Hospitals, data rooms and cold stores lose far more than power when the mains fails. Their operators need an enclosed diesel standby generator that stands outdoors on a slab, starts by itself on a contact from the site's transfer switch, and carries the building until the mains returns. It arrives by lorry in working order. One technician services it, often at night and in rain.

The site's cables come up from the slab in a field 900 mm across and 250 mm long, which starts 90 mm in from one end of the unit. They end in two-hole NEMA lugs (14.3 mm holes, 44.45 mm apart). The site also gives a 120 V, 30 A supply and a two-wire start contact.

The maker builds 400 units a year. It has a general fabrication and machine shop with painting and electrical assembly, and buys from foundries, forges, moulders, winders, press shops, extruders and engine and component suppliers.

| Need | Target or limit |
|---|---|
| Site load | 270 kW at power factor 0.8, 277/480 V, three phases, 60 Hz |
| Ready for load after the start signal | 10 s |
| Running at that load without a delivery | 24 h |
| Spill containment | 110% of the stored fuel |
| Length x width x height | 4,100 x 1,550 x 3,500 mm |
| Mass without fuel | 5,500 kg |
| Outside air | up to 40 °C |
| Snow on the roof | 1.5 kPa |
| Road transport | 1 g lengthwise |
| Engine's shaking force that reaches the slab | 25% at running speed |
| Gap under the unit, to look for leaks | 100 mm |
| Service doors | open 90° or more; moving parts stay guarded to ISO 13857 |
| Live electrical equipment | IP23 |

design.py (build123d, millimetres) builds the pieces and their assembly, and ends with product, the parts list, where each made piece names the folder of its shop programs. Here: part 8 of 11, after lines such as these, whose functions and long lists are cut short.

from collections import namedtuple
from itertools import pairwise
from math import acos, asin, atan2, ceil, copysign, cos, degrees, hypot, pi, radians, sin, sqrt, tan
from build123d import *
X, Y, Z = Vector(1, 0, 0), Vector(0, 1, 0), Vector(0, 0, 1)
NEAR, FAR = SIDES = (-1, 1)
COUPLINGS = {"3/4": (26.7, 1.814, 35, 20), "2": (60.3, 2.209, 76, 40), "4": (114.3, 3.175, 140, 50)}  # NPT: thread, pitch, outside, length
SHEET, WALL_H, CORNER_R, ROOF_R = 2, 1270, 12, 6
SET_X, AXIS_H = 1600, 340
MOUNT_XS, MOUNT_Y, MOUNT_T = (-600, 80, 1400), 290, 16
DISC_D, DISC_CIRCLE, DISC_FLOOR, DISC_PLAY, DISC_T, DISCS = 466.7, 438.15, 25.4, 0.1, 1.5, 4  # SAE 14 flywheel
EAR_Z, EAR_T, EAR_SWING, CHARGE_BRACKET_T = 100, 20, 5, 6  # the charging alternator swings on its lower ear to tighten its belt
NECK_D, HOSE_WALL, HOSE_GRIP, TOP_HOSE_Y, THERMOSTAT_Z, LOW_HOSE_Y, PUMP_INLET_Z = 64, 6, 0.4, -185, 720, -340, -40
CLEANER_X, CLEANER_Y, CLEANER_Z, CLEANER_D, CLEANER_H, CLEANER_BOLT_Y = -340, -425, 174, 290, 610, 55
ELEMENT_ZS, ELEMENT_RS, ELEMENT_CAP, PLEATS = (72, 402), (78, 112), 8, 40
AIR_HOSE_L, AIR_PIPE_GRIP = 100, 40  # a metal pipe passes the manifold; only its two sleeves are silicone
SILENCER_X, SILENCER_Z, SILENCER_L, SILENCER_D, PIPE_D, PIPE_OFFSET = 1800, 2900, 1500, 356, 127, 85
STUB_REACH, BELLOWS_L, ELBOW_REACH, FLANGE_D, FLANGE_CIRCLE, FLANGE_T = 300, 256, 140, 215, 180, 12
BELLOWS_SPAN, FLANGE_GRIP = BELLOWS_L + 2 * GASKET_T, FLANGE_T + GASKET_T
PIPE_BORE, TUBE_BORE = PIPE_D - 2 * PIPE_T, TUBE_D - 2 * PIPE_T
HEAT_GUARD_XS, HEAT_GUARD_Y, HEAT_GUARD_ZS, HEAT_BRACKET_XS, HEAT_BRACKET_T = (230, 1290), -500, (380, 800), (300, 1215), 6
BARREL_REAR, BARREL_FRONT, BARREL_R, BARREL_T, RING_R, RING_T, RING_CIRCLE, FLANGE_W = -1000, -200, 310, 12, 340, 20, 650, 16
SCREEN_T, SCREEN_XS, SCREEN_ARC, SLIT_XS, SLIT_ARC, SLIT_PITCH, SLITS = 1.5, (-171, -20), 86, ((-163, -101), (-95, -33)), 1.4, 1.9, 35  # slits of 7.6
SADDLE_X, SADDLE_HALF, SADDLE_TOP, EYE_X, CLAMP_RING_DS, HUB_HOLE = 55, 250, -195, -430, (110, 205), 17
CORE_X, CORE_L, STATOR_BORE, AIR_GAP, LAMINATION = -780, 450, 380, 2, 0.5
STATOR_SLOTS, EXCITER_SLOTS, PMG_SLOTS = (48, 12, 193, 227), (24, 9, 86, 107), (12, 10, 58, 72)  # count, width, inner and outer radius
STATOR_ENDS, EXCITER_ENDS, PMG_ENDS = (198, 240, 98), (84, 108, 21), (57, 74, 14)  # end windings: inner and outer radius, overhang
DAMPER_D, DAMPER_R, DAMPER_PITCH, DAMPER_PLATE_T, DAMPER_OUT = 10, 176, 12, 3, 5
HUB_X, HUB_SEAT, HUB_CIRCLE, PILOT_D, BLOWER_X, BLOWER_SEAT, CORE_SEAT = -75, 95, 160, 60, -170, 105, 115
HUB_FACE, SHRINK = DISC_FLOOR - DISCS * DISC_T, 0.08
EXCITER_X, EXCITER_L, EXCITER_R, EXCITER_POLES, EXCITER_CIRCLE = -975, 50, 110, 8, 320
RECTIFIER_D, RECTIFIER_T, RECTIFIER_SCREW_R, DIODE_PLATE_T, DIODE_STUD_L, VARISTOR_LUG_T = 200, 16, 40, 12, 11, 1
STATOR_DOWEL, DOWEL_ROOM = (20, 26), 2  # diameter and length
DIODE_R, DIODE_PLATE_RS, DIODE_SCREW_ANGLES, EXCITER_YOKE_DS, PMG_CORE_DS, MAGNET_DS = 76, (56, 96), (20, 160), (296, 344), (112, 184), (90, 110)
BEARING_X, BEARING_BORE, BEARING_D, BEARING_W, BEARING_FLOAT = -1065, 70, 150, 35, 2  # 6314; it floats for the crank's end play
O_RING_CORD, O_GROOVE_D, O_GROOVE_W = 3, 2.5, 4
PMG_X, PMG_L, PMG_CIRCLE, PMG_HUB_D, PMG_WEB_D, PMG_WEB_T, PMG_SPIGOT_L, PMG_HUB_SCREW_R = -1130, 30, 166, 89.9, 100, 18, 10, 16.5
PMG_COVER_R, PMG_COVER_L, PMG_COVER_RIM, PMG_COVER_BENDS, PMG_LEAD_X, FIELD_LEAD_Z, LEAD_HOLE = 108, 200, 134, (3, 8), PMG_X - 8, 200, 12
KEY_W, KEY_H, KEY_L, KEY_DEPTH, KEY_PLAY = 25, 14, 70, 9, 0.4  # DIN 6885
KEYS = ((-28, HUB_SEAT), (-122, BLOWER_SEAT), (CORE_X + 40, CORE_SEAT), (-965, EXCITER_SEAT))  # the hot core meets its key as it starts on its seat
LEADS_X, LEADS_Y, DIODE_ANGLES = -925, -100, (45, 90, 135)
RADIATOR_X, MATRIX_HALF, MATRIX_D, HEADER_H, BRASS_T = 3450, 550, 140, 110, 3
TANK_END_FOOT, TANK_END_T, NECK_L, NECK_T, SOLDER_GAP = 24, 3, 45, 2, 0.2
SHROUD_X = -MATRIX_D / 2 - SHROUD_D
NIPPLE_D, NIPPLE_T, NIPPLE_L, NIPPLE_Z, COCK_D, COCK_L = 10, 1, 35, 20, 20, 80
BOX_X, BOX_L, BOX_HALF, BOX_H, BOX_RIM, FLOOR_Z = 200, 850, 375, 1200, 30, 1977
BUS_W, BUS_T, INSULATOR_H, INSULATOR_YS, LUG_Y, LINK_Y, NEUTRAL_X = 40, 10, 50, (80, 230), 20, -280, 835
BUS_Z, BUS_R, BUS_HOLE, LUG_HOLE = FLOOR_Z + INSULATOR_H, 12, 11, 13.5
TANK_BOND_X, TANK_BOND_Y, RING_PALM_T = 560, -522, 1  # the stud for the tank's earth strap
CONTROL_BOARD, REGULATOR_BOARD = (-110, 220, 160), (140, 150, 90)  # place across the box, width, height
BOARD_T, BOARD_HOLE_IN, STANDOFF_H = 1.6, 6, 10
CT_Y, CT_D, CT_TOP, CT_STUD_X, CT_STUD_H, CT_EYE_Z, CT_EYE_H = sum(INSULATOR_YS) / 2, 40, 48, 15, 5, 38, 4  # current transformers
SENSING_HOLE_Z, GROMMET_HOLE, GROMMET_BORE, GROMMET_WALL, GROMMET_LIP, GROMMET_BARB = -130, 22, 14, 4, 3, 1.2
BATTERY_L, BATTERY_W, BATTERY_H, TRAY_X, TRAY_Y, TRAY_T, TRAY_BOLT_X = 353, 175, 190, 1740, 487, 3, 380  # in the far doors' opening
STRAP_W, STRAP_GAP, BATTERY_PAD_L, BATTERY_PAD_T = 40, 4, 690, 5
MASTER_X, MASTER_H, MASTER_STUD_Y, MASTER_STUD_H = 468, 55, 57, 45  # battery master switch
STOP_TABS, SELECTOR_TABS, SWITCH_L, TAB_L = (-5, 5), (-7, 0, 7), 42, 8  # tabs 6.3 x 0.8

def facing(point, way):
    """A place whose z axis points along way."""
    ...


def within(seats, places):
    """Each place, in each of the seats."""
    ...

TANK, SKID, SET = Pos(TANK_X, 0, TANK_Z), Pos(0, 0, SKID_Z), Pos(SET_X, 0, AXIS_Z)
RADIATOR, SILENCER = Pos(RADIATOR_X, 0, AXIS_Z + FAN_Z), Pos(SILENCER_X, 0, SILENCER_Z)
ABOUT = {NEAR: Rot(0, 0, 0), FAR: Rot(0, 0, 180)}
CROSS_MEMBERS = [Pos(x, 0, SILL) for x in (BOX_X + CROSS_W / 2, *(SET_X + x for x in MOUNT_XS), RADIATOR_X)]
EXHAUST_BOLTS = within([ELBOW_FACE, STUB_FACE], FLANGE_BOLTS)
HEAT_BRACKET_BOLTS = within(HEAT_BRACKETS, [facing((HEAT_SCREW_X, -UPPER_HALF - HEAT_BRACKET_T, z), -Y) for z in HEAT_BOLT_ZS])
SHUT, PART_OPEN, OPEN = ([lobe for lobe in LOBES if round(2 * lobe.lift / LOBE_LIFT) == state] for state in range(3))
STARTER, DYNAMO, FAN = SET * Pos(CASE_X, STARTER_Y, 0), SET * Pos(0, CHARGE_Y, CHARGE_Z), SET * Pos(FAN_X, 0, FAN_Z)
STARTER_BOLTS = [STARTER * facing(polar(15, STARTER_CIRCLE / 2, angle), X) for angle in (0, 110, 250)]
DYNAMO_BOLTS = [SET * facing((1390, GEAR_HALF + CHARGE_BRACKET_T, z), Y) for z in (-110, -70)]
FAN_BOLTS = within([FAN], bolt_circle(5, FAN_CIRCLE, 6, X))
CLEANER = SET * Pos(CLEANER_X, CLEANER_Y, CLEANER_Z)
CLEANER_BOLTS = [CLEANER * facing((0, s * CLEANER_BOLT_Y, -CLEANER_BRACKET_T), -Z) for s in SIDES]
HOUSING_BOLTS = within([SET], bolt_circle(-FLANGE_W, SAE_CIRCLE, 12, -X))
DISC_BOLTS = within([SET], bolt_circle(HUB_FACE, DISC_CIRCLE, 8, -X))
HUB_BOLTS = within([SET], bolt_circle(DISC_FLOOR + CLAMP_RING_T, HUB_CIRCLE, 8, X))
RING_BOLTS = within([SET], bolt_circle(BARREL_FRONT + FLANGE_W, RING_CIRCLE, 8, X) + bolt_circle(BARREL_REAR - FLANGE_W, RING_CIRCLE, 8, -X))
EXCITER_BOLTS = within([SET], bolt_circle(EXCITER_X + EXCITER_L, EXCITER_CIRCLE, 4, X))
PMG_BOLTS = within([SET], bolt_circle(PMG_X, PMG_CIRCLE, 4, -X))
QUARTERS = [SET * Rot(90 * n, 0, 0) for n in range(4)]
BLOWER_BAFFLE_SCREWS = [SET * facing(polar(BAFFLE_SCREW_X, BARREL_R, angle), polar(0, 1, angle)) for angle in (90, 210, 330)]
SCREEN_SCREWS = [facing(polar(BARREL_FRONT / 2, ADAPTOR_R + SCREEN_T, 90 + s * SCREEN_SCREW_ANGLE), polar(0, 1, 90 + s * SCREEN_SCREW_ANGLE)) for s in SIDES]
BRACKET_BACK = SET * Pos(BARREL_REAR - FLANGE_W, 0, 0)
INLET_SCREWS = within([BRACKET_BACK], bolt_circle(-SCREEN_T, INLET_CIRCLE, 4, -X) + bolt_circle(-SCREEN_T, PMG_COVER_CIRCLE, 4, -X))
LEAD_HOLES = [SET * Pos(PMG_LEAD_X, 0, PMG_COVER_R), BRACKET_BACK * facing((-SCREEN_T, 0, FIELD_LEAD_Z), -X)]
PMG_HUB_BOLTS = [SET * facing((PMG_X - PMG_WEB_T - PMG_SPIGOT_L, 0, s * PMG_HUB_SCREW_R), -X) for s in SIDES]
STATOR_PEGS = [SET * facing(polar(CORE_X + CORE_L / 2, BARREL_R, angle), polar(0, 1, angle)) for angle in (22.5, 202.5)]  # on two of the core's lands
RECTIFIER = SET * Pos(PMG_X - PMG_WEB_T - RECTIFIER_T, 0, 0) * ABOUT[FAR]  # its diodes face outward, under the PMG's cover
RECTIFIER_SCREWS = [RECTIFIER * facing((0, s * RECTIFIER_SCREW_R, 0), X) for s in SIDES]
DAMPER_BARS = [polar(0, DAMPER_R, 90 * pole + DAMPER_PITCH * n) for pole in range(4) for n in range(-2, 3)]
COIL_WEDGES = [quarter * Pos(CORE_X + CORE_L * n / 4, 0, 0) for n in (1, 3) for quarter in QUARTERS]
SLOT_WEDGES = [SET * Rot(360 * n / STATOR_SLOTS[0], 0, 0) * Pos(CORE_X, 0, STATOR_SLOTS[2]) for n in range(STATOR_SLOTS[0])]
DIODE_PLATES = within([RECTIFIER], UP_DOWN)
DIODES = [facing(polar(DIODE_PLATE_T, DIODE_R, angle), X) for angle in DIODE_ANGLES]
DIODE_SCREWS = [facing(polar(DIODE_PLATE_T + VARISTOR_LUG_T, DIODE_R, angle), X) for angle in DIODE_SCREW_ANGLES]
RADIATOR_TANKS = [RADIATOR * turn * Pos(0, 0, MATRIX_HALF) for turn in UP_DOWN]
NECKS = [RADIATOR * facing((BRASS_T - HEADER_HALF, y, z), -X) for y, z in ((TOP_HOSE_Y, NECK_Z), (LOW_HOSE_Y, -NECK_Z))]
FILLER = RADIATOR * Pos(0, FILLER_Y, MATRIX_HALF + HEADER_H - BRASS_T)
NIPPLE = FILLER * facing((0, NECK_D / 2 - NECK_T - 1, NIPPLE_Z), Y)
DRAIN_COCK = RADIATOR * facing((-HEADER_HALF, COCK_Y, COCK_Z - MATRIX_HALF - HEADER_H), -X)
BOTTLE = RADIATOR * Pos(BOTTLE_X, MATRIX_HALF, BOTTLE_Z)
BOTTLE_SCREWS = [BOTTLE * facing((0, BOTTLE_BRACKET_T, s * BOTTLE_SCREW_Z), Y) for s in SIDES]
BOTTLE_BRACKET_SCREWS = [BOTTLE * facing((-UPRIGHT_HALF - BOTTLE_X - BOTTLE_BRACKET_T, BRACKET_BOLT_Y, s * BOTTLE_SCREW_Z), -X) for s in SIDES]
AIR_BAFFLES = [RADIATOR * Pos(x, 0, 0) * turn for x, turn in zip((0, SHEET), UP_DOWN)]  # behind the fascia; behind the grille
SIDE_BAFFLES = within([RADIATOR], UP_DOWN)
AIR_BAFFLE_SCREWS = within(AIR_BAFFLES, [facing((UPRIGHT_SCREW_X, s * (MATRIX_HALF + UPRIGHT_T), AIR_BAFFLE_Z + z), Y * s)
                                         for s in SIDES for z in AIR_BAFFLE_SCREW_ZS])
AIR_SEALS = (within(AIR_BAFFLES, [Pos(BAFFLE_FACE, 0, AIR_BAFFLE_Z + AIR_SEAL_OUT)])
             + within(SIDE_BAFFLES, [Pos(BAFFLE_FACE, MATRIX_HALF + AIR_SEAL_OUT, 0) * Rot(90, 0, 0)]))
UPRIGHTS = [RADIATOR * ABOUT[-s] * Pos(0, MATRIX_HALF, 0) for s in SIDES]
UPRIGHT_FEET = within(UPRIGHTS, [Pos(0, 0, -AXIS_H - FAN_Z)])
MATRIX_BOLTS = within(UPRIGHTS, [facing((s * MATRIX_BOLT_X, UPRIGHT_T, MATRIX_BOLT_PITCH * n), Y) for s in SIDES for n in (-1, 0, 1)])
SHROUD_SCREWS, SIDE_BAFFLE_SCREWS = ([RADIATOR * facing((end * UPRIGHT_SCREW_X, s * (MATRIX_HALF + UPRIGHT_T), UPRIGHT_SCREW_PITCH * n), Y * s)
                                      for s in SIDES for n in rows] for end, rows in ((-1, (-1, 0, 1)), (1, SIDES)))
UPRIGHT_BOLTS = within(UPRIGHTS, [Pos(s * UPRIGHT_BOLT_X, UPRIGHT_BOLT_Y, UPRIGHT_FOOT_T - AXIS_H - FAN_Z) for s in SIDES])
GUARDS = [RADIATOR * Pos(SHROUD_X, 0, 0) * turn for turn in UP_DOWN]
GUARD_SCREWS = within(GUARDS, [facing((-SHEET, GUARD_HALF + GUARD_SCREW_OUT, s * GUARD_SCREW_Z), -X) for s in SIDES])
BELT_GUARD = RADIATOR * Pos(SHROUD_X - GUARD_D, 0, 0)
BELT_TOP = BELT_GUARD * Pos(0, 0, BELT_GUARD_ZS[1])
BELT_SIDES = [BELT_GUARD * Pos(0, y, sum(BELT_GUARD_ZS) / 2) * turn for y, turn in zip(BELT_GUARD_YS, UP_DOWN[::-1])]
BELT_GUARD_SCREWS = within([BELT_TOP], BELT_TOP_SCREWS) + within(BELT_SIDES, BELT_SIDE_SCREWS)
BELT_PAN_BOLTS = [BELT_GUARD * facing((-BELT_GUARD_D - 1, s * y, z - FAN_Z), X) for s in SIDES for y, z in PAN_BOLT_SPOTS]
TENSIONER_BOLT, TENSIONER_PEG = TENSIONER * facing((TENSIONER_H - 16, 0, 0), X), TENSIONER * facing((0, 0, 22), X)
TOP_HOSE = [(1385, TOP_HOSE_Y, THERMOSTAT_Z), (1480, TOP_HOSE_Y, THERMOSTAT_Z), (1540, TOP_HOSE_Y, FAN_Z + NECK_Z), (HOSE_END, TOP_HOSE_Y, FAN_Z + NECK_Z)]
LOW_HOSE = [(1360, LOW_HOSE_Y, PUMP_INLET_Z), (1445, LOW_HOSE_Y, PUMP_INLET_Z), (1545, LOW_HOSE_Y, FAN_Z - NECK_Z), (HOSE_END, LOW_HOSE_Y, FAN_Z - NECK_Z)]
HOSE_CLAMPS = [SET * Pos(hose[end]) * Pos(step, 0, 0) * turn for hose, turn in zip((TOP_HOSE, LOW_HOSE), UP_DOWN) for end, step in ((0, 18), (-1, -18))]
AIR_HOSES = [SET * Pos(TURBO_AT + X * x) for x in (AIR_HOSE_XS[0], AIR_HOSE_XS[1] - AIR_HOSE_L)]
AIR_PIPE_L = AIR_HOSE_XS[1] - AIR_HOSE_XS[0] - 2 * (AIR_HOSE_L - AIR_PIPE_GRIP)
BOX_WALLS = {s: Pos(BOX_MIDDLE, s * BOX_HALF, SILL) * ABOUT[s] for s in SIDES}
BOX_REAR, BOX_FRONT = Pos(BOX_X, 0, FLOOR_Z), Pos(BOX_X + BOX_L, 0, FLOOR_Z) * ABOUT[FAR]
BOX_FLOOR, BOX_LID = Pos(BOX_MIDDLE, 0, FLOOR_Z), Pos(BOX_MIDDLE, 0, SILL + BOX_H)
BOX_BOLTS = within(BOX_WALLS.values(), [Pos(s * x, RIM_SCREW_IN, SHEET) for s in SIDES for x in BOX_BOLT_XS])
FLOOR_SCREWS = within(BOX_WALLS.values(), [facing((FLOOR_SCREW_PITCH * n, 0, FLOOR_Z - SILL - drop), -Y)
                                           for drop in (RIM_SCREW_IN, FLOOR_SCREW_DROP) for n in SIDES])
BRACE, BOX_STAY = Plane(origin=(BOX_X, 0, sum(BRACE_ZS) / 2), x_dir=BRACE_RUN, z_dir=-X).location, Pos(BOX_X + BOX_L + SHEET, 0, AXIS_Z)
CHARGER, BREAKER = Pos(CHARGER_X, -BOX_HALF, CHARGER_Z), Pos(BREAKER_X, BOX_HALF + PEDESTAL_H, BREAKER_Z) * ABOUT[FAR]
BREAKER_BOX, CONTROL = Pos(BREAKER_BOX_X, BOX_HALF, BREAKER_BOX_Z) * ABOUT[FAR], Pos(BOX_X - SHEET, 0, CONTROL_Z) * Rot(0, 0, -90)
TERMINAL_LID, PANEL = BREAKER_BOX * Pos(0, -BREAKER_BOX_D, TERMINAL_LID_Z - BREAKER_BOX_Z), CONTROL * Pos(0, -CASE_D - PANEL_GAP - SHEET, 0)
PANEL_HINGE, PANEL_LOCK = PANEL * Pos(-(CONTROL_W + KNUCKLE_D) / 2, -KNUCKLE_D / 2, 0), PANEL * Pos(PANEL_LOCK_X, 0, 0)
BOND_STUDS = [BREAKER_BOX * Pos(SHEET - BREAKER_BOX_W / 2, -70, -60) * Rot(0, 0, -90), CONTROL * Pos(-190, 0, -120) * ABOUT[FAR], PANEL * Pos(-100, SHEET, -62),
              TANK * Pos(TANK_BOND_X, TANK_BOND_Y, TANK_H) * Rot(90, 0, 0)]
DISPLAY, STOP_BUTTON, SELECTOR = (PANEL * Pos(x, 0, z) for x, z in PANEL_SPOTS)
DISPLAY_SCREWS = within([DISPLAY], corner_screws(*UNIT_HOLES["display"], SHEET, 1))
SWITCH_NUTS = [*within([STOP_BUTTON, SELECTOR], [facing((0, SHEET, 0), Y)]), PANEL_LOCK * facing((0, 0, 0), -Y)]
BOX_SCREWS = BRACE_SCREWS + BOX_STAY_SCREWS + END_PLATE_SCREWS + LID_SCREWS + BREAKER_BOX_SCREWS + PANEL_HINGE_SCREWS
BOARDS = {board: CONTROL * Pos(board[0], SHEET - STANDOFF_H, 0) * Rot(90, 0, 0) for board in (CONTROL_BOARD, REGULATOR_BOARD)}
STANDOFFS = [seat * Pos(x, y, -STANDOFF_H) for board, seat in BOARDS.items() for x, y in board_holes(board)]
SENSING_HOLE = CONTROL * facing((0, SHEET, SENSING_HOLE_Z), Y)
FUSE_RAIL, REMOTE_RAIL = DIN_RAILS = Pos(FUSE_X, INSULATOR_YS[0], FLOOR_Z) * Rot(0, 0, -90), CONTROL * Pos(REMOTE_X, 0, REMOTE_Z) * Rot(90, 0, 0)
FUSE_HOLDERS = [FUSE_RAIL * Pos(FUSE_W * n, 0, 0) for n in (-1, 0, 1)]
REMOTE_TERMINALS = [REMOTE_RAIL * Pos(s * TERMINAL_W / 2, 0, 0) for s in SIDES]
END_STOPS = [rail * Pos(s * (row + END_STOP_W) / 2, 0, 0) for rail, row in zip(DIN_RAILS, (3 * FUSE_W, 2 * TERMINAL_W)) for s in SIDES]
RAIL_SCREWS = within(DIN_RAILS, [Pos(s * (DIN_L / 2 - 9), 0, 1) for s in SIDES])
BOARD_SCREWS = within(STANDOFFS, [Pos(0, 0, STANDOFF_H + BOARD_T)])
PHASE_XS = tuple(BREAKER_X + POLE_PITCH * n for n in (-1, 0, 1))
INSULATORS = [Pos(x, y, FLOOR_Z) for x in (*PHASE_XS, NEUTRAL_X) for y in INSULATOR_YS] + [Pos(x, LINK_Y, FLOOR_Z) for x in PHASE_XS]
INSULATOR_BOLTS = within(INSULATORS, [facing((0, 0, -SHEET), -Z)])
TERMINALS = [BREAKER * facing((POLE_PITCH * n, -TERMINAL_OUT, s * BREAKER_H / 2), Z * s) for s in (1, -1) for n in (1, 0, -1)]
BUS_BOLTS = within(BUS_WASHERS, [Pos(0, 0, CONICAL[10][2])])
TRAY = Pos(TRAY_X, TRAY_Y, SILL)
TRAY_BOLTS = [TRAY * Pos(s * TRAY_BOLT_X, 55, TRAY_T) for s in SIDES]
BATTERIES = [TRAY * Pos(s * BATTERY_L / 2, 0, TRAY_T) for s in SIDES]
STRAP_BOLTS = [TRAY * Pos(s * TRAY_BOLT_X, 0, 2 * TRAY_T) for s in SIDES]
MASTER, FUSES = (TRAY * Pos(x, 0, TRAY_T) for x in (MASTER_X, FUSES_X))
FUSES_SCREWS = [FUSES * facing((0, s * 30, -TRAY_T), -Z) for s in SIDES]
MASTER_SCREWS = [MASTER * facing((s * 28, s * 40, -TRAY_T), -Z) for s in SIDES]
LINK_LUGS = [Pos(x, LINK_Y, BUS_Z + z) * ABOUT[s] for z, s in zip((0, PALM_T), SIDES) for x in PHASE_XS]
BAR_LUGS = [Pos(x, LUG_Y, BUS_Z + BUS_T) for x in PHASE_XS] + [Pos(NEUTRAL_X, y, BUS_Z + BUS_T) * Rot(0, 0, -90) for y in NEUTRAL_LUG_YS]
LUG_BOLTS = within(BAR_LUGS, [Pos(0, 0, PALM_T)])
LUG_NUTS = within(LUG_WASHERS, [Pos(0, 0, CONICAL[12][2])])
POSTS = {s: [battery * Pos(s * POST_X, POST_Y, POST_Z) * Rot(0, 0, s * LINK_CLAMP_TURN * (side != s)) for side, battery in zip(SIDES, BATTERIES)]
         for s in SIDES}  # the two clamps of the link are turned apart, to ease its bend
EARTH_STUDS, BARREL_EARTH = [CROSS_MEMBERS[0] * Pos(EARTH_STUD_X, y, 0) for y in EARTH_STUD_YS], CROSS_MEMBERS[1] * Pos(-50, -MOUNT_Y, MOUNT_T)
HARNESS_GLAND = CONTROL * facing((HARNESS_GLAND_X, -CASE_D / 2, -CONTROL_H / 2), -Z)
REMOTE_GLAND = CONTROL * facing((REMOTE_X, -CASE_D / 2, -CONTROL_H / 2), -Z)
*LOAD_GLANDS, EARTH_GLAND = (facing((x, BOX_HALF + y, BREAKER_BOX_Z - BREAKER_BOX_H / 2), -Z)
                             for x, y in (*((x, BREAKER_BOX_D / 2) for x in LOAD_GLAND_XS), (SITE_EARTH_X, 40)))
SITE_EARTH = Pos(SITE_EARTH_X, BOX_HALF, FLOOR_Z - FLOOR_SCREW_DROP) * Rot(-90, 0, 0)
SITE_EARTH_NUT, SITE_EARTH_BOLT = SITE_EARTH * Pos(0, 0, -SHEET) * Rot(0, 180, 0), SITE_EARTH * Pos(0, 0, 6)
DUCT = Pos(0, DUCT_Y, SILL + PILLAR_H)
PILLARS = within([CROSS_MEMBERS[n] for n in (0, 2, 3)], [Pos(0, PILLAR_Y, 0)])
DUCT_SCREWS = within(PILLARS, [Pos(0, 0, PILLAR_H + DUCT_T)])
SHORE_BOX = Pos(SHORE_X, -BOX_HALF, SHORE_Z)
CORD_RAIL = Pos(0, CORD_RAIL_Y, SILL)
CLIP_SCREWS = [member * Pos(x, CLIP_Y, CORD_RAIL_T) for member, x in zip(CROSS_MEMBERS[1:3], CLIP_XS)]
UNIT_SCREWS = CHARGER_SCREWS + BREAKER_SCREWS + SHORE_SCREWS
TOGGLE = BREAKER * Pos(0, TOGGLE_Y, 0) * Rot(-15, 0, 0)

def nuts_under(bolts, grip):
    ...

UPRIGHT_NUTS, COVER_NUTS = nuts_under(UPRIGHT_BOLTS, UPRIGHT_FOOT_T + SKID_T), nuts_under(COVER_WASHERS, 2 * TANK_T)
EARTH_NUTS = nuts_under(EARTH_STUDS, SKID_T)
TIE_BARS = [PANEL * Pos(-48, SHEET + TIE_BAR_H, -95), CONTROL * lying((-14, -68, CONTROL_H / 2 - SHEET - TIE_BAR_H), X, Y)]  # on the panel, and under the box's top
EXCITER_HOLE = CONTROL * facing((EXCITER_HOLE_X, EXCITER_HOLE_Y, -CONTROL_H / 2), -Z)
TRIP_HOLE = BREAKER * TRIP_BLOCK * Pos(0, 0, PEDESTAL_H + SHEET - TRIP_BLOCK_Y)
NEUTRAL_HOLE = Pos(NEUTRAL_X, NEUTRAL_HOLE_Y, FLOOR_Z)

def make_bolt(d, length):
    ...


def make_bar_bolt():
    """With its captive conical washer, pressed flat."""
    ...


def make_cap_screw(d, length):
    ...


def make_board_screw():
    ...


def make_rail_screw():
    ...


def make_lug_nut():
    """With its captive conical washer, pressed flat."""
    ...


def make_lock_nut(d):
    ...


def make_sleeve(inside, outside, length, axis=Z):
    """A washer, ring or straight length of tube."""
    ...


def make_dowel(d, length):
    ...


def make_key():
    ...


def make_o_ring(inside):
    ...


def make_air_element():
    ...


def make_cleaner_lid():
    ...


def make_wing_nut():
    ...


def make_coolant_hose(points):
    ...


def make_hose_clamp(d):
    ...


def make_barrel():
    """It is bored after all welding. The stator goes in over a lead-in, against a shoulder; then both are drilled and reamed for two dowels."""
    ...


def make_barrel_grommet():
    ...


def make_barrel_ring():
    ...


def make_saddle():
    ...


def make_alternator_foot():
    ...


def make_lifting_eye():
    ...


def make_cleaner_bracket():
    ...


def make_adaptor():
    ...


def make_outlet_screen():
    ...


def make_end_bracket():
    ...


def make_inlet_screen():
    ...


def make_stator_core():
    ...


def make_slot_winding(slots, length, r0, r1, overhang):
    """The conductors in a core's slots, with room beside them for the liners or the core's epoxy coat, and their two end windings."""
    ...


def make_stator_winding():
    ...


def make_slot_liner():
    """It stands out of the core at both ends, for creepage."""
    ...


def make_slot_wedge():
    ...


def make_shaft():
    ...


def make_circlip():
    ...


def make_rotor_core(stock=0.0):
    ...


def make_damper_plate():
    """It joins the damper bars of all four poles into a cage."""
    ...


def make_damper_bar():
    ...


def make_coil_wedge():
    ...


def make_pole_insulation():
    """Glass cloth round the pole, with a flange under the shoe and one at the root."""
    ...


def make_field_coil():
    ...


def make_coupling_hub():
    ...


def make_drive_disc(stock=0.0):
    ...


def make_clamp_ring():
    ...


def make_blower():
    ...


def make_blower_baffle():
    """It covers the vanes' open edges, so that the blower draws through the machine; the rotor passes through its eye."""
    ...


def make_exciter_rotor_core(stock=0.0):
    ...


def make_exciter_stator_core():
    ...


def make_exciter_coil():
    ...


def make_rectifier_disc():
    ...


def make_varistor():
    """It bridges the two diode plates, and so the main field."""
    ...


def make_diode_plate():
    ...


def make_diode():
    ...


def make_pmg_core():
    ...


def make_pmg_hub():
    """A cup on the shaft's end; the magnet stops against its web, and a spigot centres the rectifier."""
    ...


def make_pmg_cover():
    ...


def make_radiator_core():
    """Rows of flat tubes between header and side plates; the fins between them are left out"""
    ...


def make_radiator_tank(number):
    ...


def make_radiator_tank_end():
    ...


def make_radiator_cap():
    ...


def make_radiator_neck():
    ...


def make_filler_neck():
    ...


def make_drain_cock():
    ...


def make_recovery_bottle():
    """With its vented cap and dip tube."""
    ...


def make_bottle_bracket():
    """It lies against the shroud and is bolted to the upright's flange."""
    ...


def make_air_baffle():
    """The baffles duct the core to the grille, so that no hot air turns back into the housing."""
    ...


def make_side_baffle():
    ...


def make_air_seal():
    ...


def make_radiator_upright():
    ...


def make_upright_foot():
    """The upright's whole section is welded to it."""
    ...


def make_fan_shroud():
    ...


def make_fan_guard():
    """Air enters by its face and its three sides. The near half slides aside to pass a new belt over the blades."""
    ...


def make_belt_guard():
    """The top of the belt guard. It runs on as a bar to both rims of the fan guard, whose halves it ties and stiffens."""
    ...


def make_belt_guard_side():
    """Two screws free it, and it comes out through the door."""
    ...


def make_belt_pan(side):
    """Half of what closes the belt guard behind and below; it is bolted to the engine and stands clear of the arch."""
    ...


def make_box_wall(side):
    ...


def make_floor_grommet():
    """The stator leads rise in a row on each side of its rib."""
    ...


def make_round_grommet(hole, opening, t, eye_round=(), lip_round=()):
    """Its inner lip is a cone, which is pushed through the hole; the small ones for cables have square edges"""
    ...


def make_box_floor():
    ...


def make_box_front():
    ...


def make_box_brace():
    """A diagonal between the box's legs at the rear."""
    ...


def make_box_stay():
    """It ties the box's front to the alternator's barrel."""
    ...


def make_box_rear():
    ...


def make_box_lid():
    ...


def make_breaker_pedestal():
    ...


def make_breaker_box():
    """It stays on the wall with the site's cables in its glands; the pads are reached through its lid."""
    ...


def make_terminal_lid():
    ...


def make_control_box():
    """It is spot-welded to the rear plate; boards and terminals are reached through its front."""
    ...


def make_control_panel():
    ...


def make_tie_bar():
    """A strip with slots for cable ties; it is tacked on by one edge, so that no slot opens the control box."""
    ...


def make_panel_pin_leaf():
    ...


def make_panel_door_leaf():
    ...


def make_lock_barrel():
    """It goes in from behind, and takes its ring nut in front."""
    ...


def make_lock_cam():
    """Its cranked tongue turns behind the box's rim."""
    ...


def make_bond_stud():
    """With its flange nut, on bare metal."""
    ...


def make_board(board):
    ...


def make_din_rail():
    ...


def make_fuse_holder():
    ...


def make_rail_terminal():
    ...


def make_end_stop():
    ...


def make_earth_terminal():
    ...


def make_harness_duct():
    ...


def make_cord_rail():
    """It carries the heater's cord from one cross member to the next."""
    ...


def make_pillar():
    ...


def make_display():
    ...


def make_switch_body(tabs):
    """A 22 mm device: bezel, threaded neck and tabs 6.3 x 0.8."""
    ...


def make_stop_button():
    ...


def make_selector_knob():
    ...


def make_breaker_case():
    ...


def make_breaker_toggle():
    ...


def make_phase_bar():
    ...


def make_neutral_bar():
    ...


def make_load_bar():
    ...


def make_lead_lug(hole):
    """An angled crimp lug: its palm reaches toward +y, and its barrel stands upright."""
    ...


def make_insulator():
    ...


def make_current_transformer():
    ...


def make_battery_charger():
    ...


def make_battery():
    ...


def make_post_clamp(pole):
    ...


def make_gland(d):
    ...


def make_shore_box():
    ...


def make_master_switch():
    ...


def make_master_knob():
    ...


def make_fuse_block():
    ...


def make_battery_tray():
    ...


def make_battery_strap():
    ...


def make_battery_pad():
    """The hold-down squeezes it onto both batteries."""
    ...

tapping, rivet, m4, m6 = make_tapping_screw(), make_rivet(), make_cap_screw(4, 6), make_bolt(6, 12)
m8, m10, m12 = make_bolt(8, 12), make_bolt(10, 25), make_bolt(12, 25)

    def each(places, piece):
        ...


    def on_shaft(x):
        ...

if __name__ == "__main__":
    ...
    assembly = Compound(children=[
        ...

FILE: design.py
        CLEANER * make_air_element(),  # Air filter element-1
        CLEANER * make_cleaner_lid(),  # Air cleaner lid-1
        *each([CLEANER * Pos(0, 0, z) for z in (ELEMENT_ZS[1] + ELEMENT_CAP, CLEANER_H)], make_wing_nut()),  # Cleaner wing nut
        *each(CLEANER_BOLTS, m10),  # Cleaner bolt
        AIR_HOSES[0] * Pos(AIR_HOSE_L - AIR_PIPE_GRIP, 0, 0) * make_sleeve(PIPE_BORE, PIPE_D, AIR_PIPE_L, X),  # Intake pipe-1
        *each(AIR_HOSES, make_sleeve(PIPE_D - 2 * HOSE_GRIP, PIPE_D + 2 * HOSE_WALL, AIR_HOSE_L, X)),  # Air hose
        *each(within(AIR_HOSES, [Pos(x, 0, 0) for x in (20, AIR_HOSE_L - 20)]), make_hose_clamp(PIPE_D + 2 * HOSE_WALL)),  # Air hose clamp
        SET * make_coolant_hose(TOP_HOSE),  # Top hose-1
        SET * make_coolant_hose(LOW_HOSE),  # Bottom hose-1
        *each(HOSE_CLAMPS, make_hose_clamp(NECK_D + 2 * HOSE_WALL)),  # Coolant hose clamp

        SET * make_barrel(),  # Barrel-1
        *each([on_shaft(BARREL_FRONT), on_shaft(BARREL_REAR) * ABOUT[FAR]], make_barrel_ring()),  # Barrel ring
        on_shaft(LEADS_X) * make_barrel_grommet(),  # Barrel grommet-1
        *each([on_shaft(MOUNT_XS[0] + s * SADDLE_X) for s in SIDES], make_saddle()),  # Barrel saddle
        CROSS_MEMBERS[1] * make_alternator_foot(),  # Alternator base plate-1
        SET * Pos(EYE_X, 0, BARREL_R) * make_lifting_eye(),  # Lifting eye-1
        CLEANER * make_cleaner_bracket(),  # Cleaner bracket-1
        SET * make_adaptor(),  # Adaptor-1
        *each(QUARTERS, make_outlet_screen()),  # Outlet screen
        *each(within(QUARTERS, SCREEN_SCREWS), m6),  # Screen screw
        SET * make_end_bracket(),  # End bracket-1
        BRACKET_BACK * make_inlet_screen(),  # Inlet screen-1
        *each(INLET_SCREWS, m6),  # Inlet screw
        *each(RING_BOLTS, make_cap_screw(12, 35)),  # Ring screw
        *each(HOUSING_BOLTS, make_bolt(10, 35)),  # Housing bolt
        on_shaft(CORE_X) * make_stator_core(),  # Stator core-1
        *each(within(STATOR_PEGS, [Pos(0, 0, -STATOR_DOWEL[1])]), make_dowel(*STATOR_DOWEL)),  # Stator dowel
        *each(SLOT_WEDGES, make_slot_liner()),  # Slot liner
        on_shaft(CORE_X) * make_stator_winding(),  # Stator winding-1
        *each(SLOT_WEDGES, make_slot_wedge()),  # Slot wedge
        SET * make_shaft(),  # Rotor shaft-1
        *each([SET * Pos(x, 0, d / 2 - KEY_DEPTH) for x, d in KEYS], make_key()),  # Shaft key
        on_shaft(CORE_X) * make_rotor_core(),  # Rotor core-1
        *each(within(QUARTERS, [Pos(CORE_X, 0, 0)]), make_pole_insulation()),  # Pole insulation
        *each(within(QUARTERS, [Pos(CORE_X, 0, 0)]), make_field_coil()),  # Field coil
        *each(COIL_WEDGES, make_coil_wedge()),  # Coil wedge
        *each([on_shaft(CORE_X) * Pos(bar) for bar in DAMPER_BARS], make_damper_bar()),  # Damper bar
        *each([on_shaft(CORE_X - DAMPER_PLATE_T), on_shaft(CORE_X + CORE_L)], make_damper_plate()),  # Damper plate
        on_shaft(BLOWER_X) * make_blower(),  # Blower-1
        SET * make_blower_baffle(),  # Blower baffle-1
        SET * make_coupling_hub(),  # Coupling hub-1
        *each([on_shaft(HUB_FACE + DISC_T * n) for n in range(DISCS)], make_drive_disc()),  # Drive disc
        on_shaft(DISC_FLOOR) * make_clamp_ring(),  # Disc clamp ring-1
        *each(HUB_BOLTS, make_bolt(16, 35)),  # Hub bolt
        *each(DISC_BOLTS, m12),  # Disc bolt
        on_shaft(EXCITER_X) * make_exciter_rotor_core(),  # Exciter rotor core-1
        on_shaft(EXCITER_X) * make_slot_winding(EXCITER_SLOTS, EXCITER_L, *EXCITER_ENDS),  # Exciter rotor winding-1
        on_shaft(EXCITER_X) * make_exciter_stator_core(),  # Exciter stator core-1
        *each([on_shaft(EXCITER_X) * Rot(360 * n / EXCITER_POLES, 0, 0) for n in range(EXCITER_POLES)], make_exciter_coil()),  # Exciter field coil
        *each(EXCITER_BOLTS, make_cap_screw(8, 70)),  # Exciter screw
        RECTIFIER * make_rectifier_disc(),  # Rectifier disc-1
        *each(RECTIFIER_SCREWS, make_cap_screw(6, 25)),  # Rectifier screw
        *each(within(DIODE_PLATES, [Pos(DIODE_PLATE_T, 0, 0)]), make_varistor()),  # Varistor
        *each(DIODE_PLATES, make_diode_plate()),  # Diode plate
        *each(within(DIODE_PLATES[:1], DIODES), make_diode()),  # Diode
        *each(within(DIODE_PLATES[1:], DIODES), make_diode()),  # Reverse diode
        *each(within(DIODE_PLATES, DIODE_SCREWS), make_cap_screw(6, 25)),  # Diode plate screw
        on_shaft(BEARING_X) * Rot(0, 90, 0) * make_sleeve(BEARING_BORE, 95.6, BEARING_W),  # Bearing inner ring-1
        on_shaft(BEARING_X) * Rot(0, 90, 0) * make_sleeve(96.2, BEARING_D, BEARING_W),  # Bearing outer ring-1
        on_shaft(BEARING_X) * make_circlip(),  # Bearing circlip-1
        on_shaft(BEARING_X + BEARING_W / 2) * Rot(0, 90, 0) * make_o_ring(BEARING_D + 2 * (O_GROOVE_D - O_RING_CORD)),  # Bearing O-ring-1
        on_shaft(PMG_X) * make_pmg_hub(),  # PMG hub-1
        *each(PMG_HUB_BOLTS, make_cap_screw(6, 40)),  # PMG hub bolt
        *each(LEAD_HOLES + within([EXCITER_HOLE, TRIP_HOLE], [Pos(0, 0, (SCREEN_T - SHEET) / 2)]), make_round_grommet(LEAD_HOLE, 6, SCREEN_T)),  # Lead grommet
        on_shaft(PMG_X) * make_sleeve(*MAGNET_DS, PMG_L, X),  # PMG magnet-1
        on_shaft(PMG_X) * make_pmg_core(),  # PMG core-1
        on_shaft(PMG_X) * make_slot_winding(PMG_SLOTS, PMG_L, *PMG_ENDS),  # PMG winding-1
        *each(PMG_BOLTS, make_cap_screw(6, 45)),  # PMG screw
        BRACKET_BACK * make_pmg_cover(),  # PMG cover-1

        RADIATOR * make_radiator_core(),  # Radiator core-1
        RADIATOR_TANKS[0] * make_radiator_tank(0),  # Radiator top tank-1
        RADIATOR_TANKS[1] * make_radiator_tank(1),  # Radiator bottom tank-1
        *each(within(RADIATOR_TANKS, [ABOUT[-s] * Pos(0, MATRIX_HALF - 2 - TANK_END_FOOT, 0) for s in SIDES]), make_radiator_tank_end()),  # Radiator tank end
        *each(NECKS, make_radiator_neck()),  # Radiator neck
        FILLER * make_filler_neck(),  # Filler neck-1
        NIPPLE * make_sleeve(NIPPLE_D - 2 * NIPPLE_T, NIPPLE_D, NIPPLE_L),  # Overflow nipple-1
        DRAIN_COCK * make_drain_cock(),  # Drain cock-1
        BOTTLE * make_bottle_bracket(),  # Bottle bracket-1
        BOTTLE * make_recovery_bottle(),  # Recovery bottle-1
        *each(BOTTLE_SCREWS, m6),  # Bottle screw
        *each(BOTTLE_BRACKET_SCREWS, m8),  # Bracket screw
        *each(AIR_BAFFLES, make_air_baffle()),  # Air baffle
        *each(SIDE_BAFFLES, make_side_baffle()),  # Side baffle
        *each(BLOWER_BAFFLE_SCREWS + AIR_BAFFLE_SCREWS + SIDE_BAFFLE_SCREWS, tapping),  # Baffle screw
        *each(AIR_SEALS, make_air_seal()),  # Radiator seal
        FILLER * Pos(0, 0, NECK_L) * make_radiator_cap(),  # Radiator cap-1
        *each(UPRIGHTS, make_radiator_upright()),  # Radiator upright
        *each(UPRIGHT_FEET, make_upright_foot()),  # Upright base plate
        *each(MATRIX_BOLTS, make_bolt(8, 16)),  # Core bolt
        *each(UPRIGHT_BOLTS, make_bolt(12, 40)),  # Upright bolt
        *each(UPRIGHT_NUTS, make_lock_nut(12)),  # Upright nut
        RADIATOR * Pos(SHROUD_X, 0, 0) * Rot(0, 0, -90) * make_fan_shroud(),  # Fan shroud-1
        *each(SHROUD_SCREWS, tapping),  # Shroud screw
        *each(GUARDS, make_fan_guard()),  # Fan guard
        BELT_TOP * make_belt_guard(),  # Belt guard-1
        *each(BELT_SIDES, make_belt_guard_side()),  # Belt guard side
        BELT_GUARD * make_belt_pan(NEAR),  # Near belt guard pan-1
        BELT_GUARD * make_belt_pan(FAR),  # Far belt guard pan-1
        *each(BELT_PAN_BOLTS, make_bolt(8, 16)),  # Guard pan bolt
        *each(GUARD_SCREWS + BELT_GUARD_SCREWS, tapping),  # Guard screw

        BOX_WALLS[NEAR] * make_box_wall(NEAR),  # Near box wall-1
        BOX_WALLS[FAR] * make_box_wall(FAR),  # Far box wall-1
        BOX_FLOOR * make_box_floor(),  # Box floor-1
        BOX_REAR * make_box_rear(),  # Box rear plate-1
        BOX_FRONT * make_box_front(),  # Box front plate-1
        BOX_LID * make_box_lid(),  # Box top plate-1
        BRACE * make_box_brace(),  # Box brace-1
        BOX_STAY * make_box_stay(),  # Box stay-1
        *each(FLOOR_SCREWS, tapping),  # Floor screw
        *each(BOX_SCREWS, tapping),  # Box screw
        *each(BOX_BOLTS, m8),  # Box bolt
        CHARGER * make_battery_charger(),  # Battery charger-1
        BREAKER * make_breaker_case(),  # Breaker case-1
        TOGGLE * make_breaker_toggle(),  # Breaker toggle-1
        *each(UNIT_SCREWS, m6),  # Unit screw
        BREAKER_BOX * make_breaker_box(),  # Breaker box-1
        BREAKER * make_breaker_pedestal(),  # Breaker pedestal-1
        TERMINAL_LID * make_terminal_lid(),  # Terminal lid-1
        *each(BOND_STUDS, make_bond_stud()),  # Bond stud
        *each(INSULATORS, make_insulator()),  # Insulator
        *each(INSULATOR_BOLTS, make_bolt(10, 16)),  # Insulator bolt
        *each([Pos(x, 0, BUS_Z) for x in PHASE_XS], make_phase_bar()),  # Phase bar
        Pos(NEUTRAL_X, 0, BUS_Z) * make_neutral_bar(),  # Neutral bar-1
        *each([Pos(terminal.position) * ABOUT[FAR] for terminal in TERMINALS[3:]], make_load_bar()),  # Load bar
        *each([Pos(x, CT_Y, BUS_Z) for x in PHASE_XS], make_current_transformer()),  # Current transformer
        *each(BUS_BOLTS, make_bar_bolt()),  # Bar bolt
        *each(BAR_LUGS, make_lead_lug(13)),  # Bar lug
        *each(LINK_LUGS, make_lead_lug(10.5)),  # Link lug
        *each(LUG_BOLTS, make_bolt(12, 35)),  # Lug bolt

        *each(LUG_NUTS, make_lug_nut()),  # Lug nut
        CONTROL * make_control_box(),  # Control box-1
        PANEL * make_control_panel(),  # Control panel-1
        PANEL_HINGE * make_panel_pin_leaf(),  # Panel pin leaf-1
        PANEL_HINGE * make_panel_door_leaf(),  # Panel door leaf-1
        PANEL_LOCK * make_lock_barrel(),  # Panel lock-1
        PANEL_LOCK * make_lock_cam(),  # Panel lock tongue-1
        *each(STANDOFFS, make_sleeve(3, 4.2, STANDOFF_H)),  # Standoff
        BOARDS[CONTROL_BOARD] * make_board(CONTROL_BOARD),  # Control board-1
        BOARDS[REGULATOR_BOARD] * make_board(REGULATOR_BOARD),  # Regulator board-1
        *each(BOARD_SCREWS, make_board_screw()),  # Board screw
        DISPLAY * make_display(),  # Display-1
        *each(DISPLAY_SCREWS, make_board_screw()),  # Display screw
        *each(SWITCH_NUTS, make_sleeve(22, 29, 7)),  # Switch nut
        STOP_BUTTON * make_switch_body(STOP_TABS),  # Stop switch-1
        STOP_BUTTON * make_stop_button(),  # Stop button-1
        SELECTOR * make_switch_body(SELECTOR_TABS),  # Selector switch-1
        SELECTOR * make_selector_knob(),  # Selector knob-1
        TRAY * make_battery_tray(),  # Battery tray-1
        *each(TRAY_BOLTS, m8),  # Tray bolt
        MASTER * make_master_switch(),  # Master switch-1
        MASTER * Pos(0, 0, MASTER_H) * make_master_knob(),  # Master knob-1
        *each(MASTER_SCREWS, m6),  # Master switch screw
        FUSES * make_fuse_block(),  # Battery fuse block-1
        *each(FUSES_SCREWS, m6),  # Fuse block screw
        *each(BATTERIES, make_battery()),  # Battery
        TRAY * Pos(0, 0, TRAY_T) * make_battery_strap(),  # Battery hold-down-1
        TRAY * Pos(0, 0, TRAY_T + BATTERY_H + STRAP_GAP) * make_battery_pad(),  # Battery pad-1
        *each(STRAP_BOLTS, make_bolt(8, 16)),  # Hold-down bolt
        *each(POSTS[-1], make_post_clamp(-1)),  # Negative post clamp
        *each(POSTS[1], make_post_clamp(1)),  # Positive post clamp
        *each(EARTH_STUDS, make_bolt(10, 35)),  # Earth stud
        *each(EARTH_NUTS, make_lock_nut(10)),  # Earth nut
        BARREL_EARTH * Pos(0, 0, RING_PALM_T) * make_bolt(10, 16),  # Barrel earth bolt-1
        HARNESS_GLAND * make_gland(40),  # Harness gland-1
        HARNESS_GLAND * facing((0, 0, -SHEET), -Z) * make_sleeve(40, 50, 7),  # Gland nut-1
        SHORE_BOX * make_shore_box(),  # Shore terminal box-1
        CORD_RAIL * make_cord_rail(),  # Cord rail-1
        *each(CLIP_SCREWS, m6),  # Clip screw
        REMOTE_GLAND * make_gland(20),  # Remote gland-1
        *each(nuts_under([REMOTE_GLAND], SHEET), make_sleeve(20, 27, 7)),  # Remote gland nut
        *each(LOAD_GLANDS, make_gland(63)),  # Load gland
        *each(nuts_under(LOAD_GLANDS, SHEET), make_sleeve(63, 75, 7)),  # Load gland nut
        EARTH_GLAND * make_gland(32),  # Earth gland-1
        *each(nuts_under([EARTH_GLAND], SHEET), make_sleeve(32, 41, 7)),  # Earth gland nut
        SENSING_HOLE * make_round_grommet(GROMMET_HOLE, GROMMET_BORE, SHEET),  # Sensing grommet-1
        NEUTRAL_HOLE * make_round_grommet(GROMMET_HOLE, GROMMET_BORE, SHEET),  # Earth grommet-1
        *each(TIE_BARS, make_tie_bar()),  # Tie bar
        Pos(SET_X + LEADS_X, 0, FLOOR_Z) * make_floor_grommet(),  # Floor grommet-1
        *each(DIN_RAILS, make_din_rail()),  # DIN rail
        *each(RAIL_SCREWS, make_rail_screw()),  # Rail screw
        *each(FUSE_HOLDERS, make_fuse_holder()),  # Sensing fuse holder
        *each(REMOTE_TERMINALS, make_rail_terminal()),  # Remote start terminal
        *each(END_STOPS, make_end_stop()),  # Rail end clamp
        SITE_EARTH * make_earth_terminal(),  # Site earth terminal-1
        SITE_EARTH_BOLT * make_bolt(10, 35),  # Site earth bolt-1
        SITE_EARTH_NUT * make_lock_nut(10),  # Site earth nut-1
        *each(PILLARS, make_pillar()),  # Duct pillar
        DUCT * make_harness_duct(),  # Harness duct-1
        *each(DUCT_SCREWS, make_cap_screw(6, 12)),  # Duct screw
    ])

    # ------------------------------------------------------------ pieces
    GREEN, BLACK, HOT = "#2aa59b paint", "black paint", "#4a4644 paint"
    PLATE_STEEL, SHEET_STEEL = "mild steel S235", "steel DC01"
    ENGINE = "diesel engine, in-line six, 14 L, 347 kW at 1800 rpm, turbocharged, dressed, with speed pickup, senders and harness clips"

    def made(material, finish, *names):
        return {name: {"folder": name.lower().replace(" ", "_").replace("-", "_"), "material": material, "finish": finish} for name in names}

    def standard(what, *names):
        return {name: {"bought": what} for name in names}

    def bought(what, material, finish, grams, threads=()):
        return {"bought": what, "material": material, "finish": finish, "grams": grams, **({"threads": list(threads)} if threads else {})}

    def spot(place, x=0.0, y=0.0, z=0.0):
        return [round(v, 4) for v in (place * Pos(x, y, z)).position]

    def way_of(place, axis=Z):
        return [round(v, 6) for v in (place * Pos(axis)).position - place.position]

    def thread(male, d, pitch, z0, z1):
        return [{"male": male, "d": d, "pitch": pitch, "from": [0, 0, z0], "to": [0, 0, z1]}]

    def tapped(screws, seat, d, start, end):
        """The threads that screws find in a bought piece, from start to end under their heads."""
        pitch = {3: 0.5, 4: 0.7, 5: 0.8, 6: 1, 8: 1.25, 10: 1.5, 12: 1.75}[d]
        return [{"male": False, "d": d, "pitch": pitch, "from": spot(p, z=-start), "to": spot(p, z=-end)} for p in within([seat.inverse()], screws)]

    def npt(size, start=None):
        d, pitch, _, length = COUPLINGS[size]
        return thread(False, d, pitch, length, 0) if start is None else thread(True, d, pitch, length + 3, start)

    def engine(finish, kg, threads=(), material="cast iron"):
        return bought(ENGINE, material, finish, 1000 * kg, threads)

    def running_gear(kilograms):
        return {name: engine("steel", kg, material="case-hardening steel 16MnCr5") for name, kg in kilograms.items()}

    hinge, latch = "concealed-leaf butt hinge 80, one leaf to weld on, one tapped M4", "recessed T-handle cam latch 126 with lock and detent"
    starter, dynamo = "starter motor 24 V 7.5 kW with solenoid actuator and magnetic switch", "charging alternator 24 V 45 A"
    tensioner, master = "automatic belt tensioner, sprung arm 85, pulley 74", "battery master switch with detents and stud boots, 24 V 300 A, 1500 A cranking"
    cleaner = "dry air cleaner 290 x 610, 28 m3/min, with restriction indicator"
    rebound = "rubber rebound mount 50 for M16, bonded to its flanged spacer"
    panel_hinge, panel_lock = "strip hinge 300, one leaf to weld on", "quarter-turn cabinet lock 22 mm with detent, for a square key"
    breaker = "moulded-case circuit breaker, 3 poles, 600 A, 480 V, 35 kA, with shunt trip"
    stop, selector = "emergency stop switch 22 mm, latching, 24 V 6 A", "selector switch 22 mm, run-off-auto with detents, 24 V 6 A"
    neck = [{"male": True, "d": 22, "pitch": 1, "from": [0, 0, 0], "to": [0, 16, 0]}]
    valve_springs = {"Valve spring": SHUT, "Half-lift valve spring": PART_OPEN, "Full-lift valve spring": OPEN}  # one spring, 60 long when free, at three lifts
    engine_pieces = {
        "Engine block": engine(GREEN, 335, tapped(HEAT_BRACKET_BOLTS, SET, 8, HEAT_BRACKET_T, 20)),
        **{name: engine("steel", 5) for name in ("Rear main cap", "Main cap", "Front main cap")},
        "Engine lifting eye": engine(GREEN, 1.3, material=PLATE_STEEL), "Cylinder liner": engine("steel", 8), "Cylinder head": engine(GREEN, 40),
        "Rocker housing": engine(GREEN, 8), "Rocker cover": engine(GREEN, 2, material="aluminium A356"),
        "Oil pan": engine(GREEN, 28, material="aluminium A356"),
        "Crankshaft": engine("steel", 145, material="alloy steel 42CrMo4"), "Connecting rod": engine("steel", 4.6, material="alloy steel 42CrMo4"),
        "Rod cap": engine("steel", 1.4, material="alloy steel 42CrMo4"), "Piston": engine("aluminium", 3.6, material="aluminium A356"),
        "Flywheel housing": engine(GREEN, 62, tapped(HOUSING_BOLTS, SET, 10, FLANGE_W, 42) + tapped(STARTER_BOLTS, SET, 10, 15, 36)),
        "Flywheel": engine("steel", 90, tapped(DISC_BOLTS, SET, 12, DISCS * DISC_T, 36)),
        "Gear cover": engine(GREEN, 48, tapped(DYNAMO_BOLTS, SET, 10, CHARGE_BRACKET_T, 33) + tapped(BELT_PAN_BOLTS, SET, 8, SHEET, 20)
                             + tapped([TENSIONER_BOLT], SET, 10, 52, 75)),
        "Gear plate": engine(GREEN, 16), "Damper pulley": engine(BLACK, 32),
        "Fan pulley": engine(BLACK, 14, tapped(FAN_BOLTS, FAN, 10, 5, 30)), "Exhaust manifold": engine(HOT, 19), "Turbocharger": engine(HOT, 24),
        "Exhaust elbow": engine(HOT, 6, tapped(EXHAUST_BOLTS[:4], SET, 12, FLANGE_GRIP, FLANGE_GRIP + FLANGE_T)),
        "Air crossover": engine(GREEN, 4, material="aluminium A356"), "Aftercooler": engine(GREEN, 30, material="aluminium A356"),
        "Fuel pump": engine(GREEN, 22), "Fuel filter": engine("white paint", 2, material=SHEET_STEEL),
        "Oil filter": engine("white paint", 4, material=SHEET_STEEL), "Oil cooler": engine(GREEN, 20), "Water pump": engine(GREEN, 14),
        "Engine sensor": engine("brass", 0.1, material="brass C360"), "Oil drain cock": engine("brass", 0.22, material="brass CW617N"),
        "Thermostat housing": engine(GREEN, 8), "Coolant heater": engine("aluminium", 3, material="aluminium A356"),
        "Water rail": engine(GREEN, 5), "Oil pump": engine("steel", 3), "Oil suction pipe": engine("steel", 1, material=SHEET_STEEL),
        "Thermostat seat": engine("brass", 0.05, material="brass C260"), "Thermostat valve": engine("brass", 0.1, material="brass C260"),
        "Oil filler cap": engine(BLACK, 0.1, material=SHEET_STEEL), "Crankcase breather": engine(BLACK, 0.3, material=SHEET_STEEL),
        "Dipstick": engine("zinc steel", 0.3, material=SHEET_STEEL), "Turbo rotor": engine("steel", 1.2, material="nickel alloy 625"),
        "Poppet valve": engine("steel", 0.25, material="stainless steel 420"),
        "Head gasket": engine("blackened steel", 0.7, material=SHEET_STEEL), "Thermostat spring": engine("stainless steel", 0.02, material="stainless spring steel 301"),
        **{f"{end} crank seal": engine("black rubber", 0.07, material="rubber FKM") for end in ("Rear", "Front")},
        **{name: engine("blackened steel", 0.1, material="spring steel") for name in valve_springs},
        **running_gear({"Camshaft": 22, "Push rod": 0.7, "Rocker": 0.4, "Rocker shaft": 2, "Crosshead": 0.2, "Injector": 0.4,
                        "Injector plunger": 0.2, "Fuel crossover": 0.004, "Crank gear": 1.3, "Cam idler gear": 1.3, "Camshaft gear": 7.5,
                        "Fuel pump gear": 3, "Pump idler gear": 6, "Water pump gear": 1.8, "Oil pump gear": 6, "Fuel pump shaft": 1.3,
                        "Impeller": 1.1, "Oil rotor": 0.8, "Oil idler": 0.6, "Piston pin": 1.4})}
    pieces = {
        **made("pine", "pine", "Timber block"),
        **made(PLATE_STEEL, GREEN, "Bearer", "Sole plate", "Rear basin", "Front basin", "Bulkhead", "Basin end", "Inner tank shell", "Inner tank end",
               "Tank baffle", "Inner tank support", "Tank deck", "Tank stanchion", "Stanchion stiffener", "Near tank rail", "Far tank rail",
               "Rail gusset", "End cover", "Near skid rail", "Far skid rail", "Skid end", "Rear cross member", "Alternator cross member",
               "Middle cross member", "Engine cross member", "Radiator cross member", "Latch keeper", "Silencer beam", "Barrel", "Barrel ring",
               "Barrel saddle", "Alternator base plate", "Lifting eye", "Cleaner bracket", "Charging bracket", "Isolator seat", "Side rib", "End rib",
               "Tray bearer", "Box brace", "Box stay"),
        **made(SHEET_STEEL, GREEN, "Near corner post", "Far corner post", "Near middle post", "Far middle post", "Near front post", "Far front post",
               "Near fascia", "Far fascia", "End fascia", "Roof", "Filler hatch", "Silencer hood", "Hood end", "Hood outlet end", "Radiator grille",
               "Side louvre panel", "End louvre panel", "Side panel", "End panel", "Latch door", "Lap door", "Side door", "Control door",
               "Tie bar", "Louvre slat", "Outlet screen", "Inlet screen", "PMG cover", "Near box wall", "Far box wall", "Box floor", "Box rear plate",
               "Box front plate", "Box top plate", "Breaker box", "Control box", "Stay ledge", "Roof bow", "Breaker pedestal", "Control panel",
               "Blower baffle"),
        **made("galvanised steel DX51D", "zinc steel", "Terminal lid"),  # unpainted, so that its four screws bond it
        **made(PLATE_STEEL, HOT, "Silencer bracket", "Silencer shell", "Silencer rear head", "Silencer front head", "Silencer baffle", "Transfer tube",
               "Ported baffle", "Tail pipe", "Silencer inlet", "Silencer flange", "Heat guard bracket"),
        **made(PLATE_STEEL, BLACK, "Radiator upright", "Upright base plate", "Battery tray", "Battery hold-down", "Bottle bracket"),
        **made(PLATE_STEEL, BLACK, "Cord rail"),
        **made(SHEET_STEEL, BLACK, "Fan shroud", "Fan guard", "Belt guard", "Belt guard side", "Near belt guard pan", "Far belt guard pan", "Harness duct",
               "Air baffle", "Side baffle"),
        **made("brass C260", BLACK, "Radiator top tank", "Radiator bottom tank", "Radiator tank end", "Filler neck", "Overflow nipple"),
        **made("brass C360", BLACK, "Radiator neck"),
        **made("aluminium 5052-H32", "dark grey aluminium", "Rating plate"), **made("aluminium 5052-H32", "aluminium", "Diode plate"),
        **made("stainless steel 304", "stainless steel", "Latch tongue", "Door stay", "Heat guard"),
        **made("foam", "black foam", "Door seal", "Radiator seal"),
        **made("rubber CR", "black rubber", "Battery pad"), **made("rubber EPDM", "black rubber", "Hatch gasket"),
        **made("cast iron", GREEN, "Adaptor", "End bracket"),
        **made("aluminium A356", "aluminium", "Blower"),
        **made("aluminium 6063-T6", "aluminium", "Intake pipe"),
        **made("steel C45", "steel", "Rotor shaft", "Coupling hub", "PMG hub"),
        **made(PLATE_STEEL, "blackened steel", "Disc clamp ring"),
        **made("spring steel", "blackened steel", "Drive disc"),
        **made("electrical steel M400-50A", "steel", "Stator core", "Rotor core", "Exciter rotor core", "Exciter stator core", "PMG core"),
        **made("copper winding", "copper", "Stator winding", "Field coil", "Exciter rotor winding", "Exciter field coil", "PMG winding"),
        **made("G10 laminate", "#b9b46a plastic", "Rectifier disc", "Slot wedge", "Coil wedge"),
        **made("aramid paper", "#e6dcc0 plastic", "Slot liner"), **made("insulation winding", "#e6dcc0 plastic", "Pole insulation"),
        **made("copper ETP", "copper", "Damper bar", "Damper plate"),
        **made("copper ETP", "tin", "Phase bar", "Neutral bar", "Load bar"),
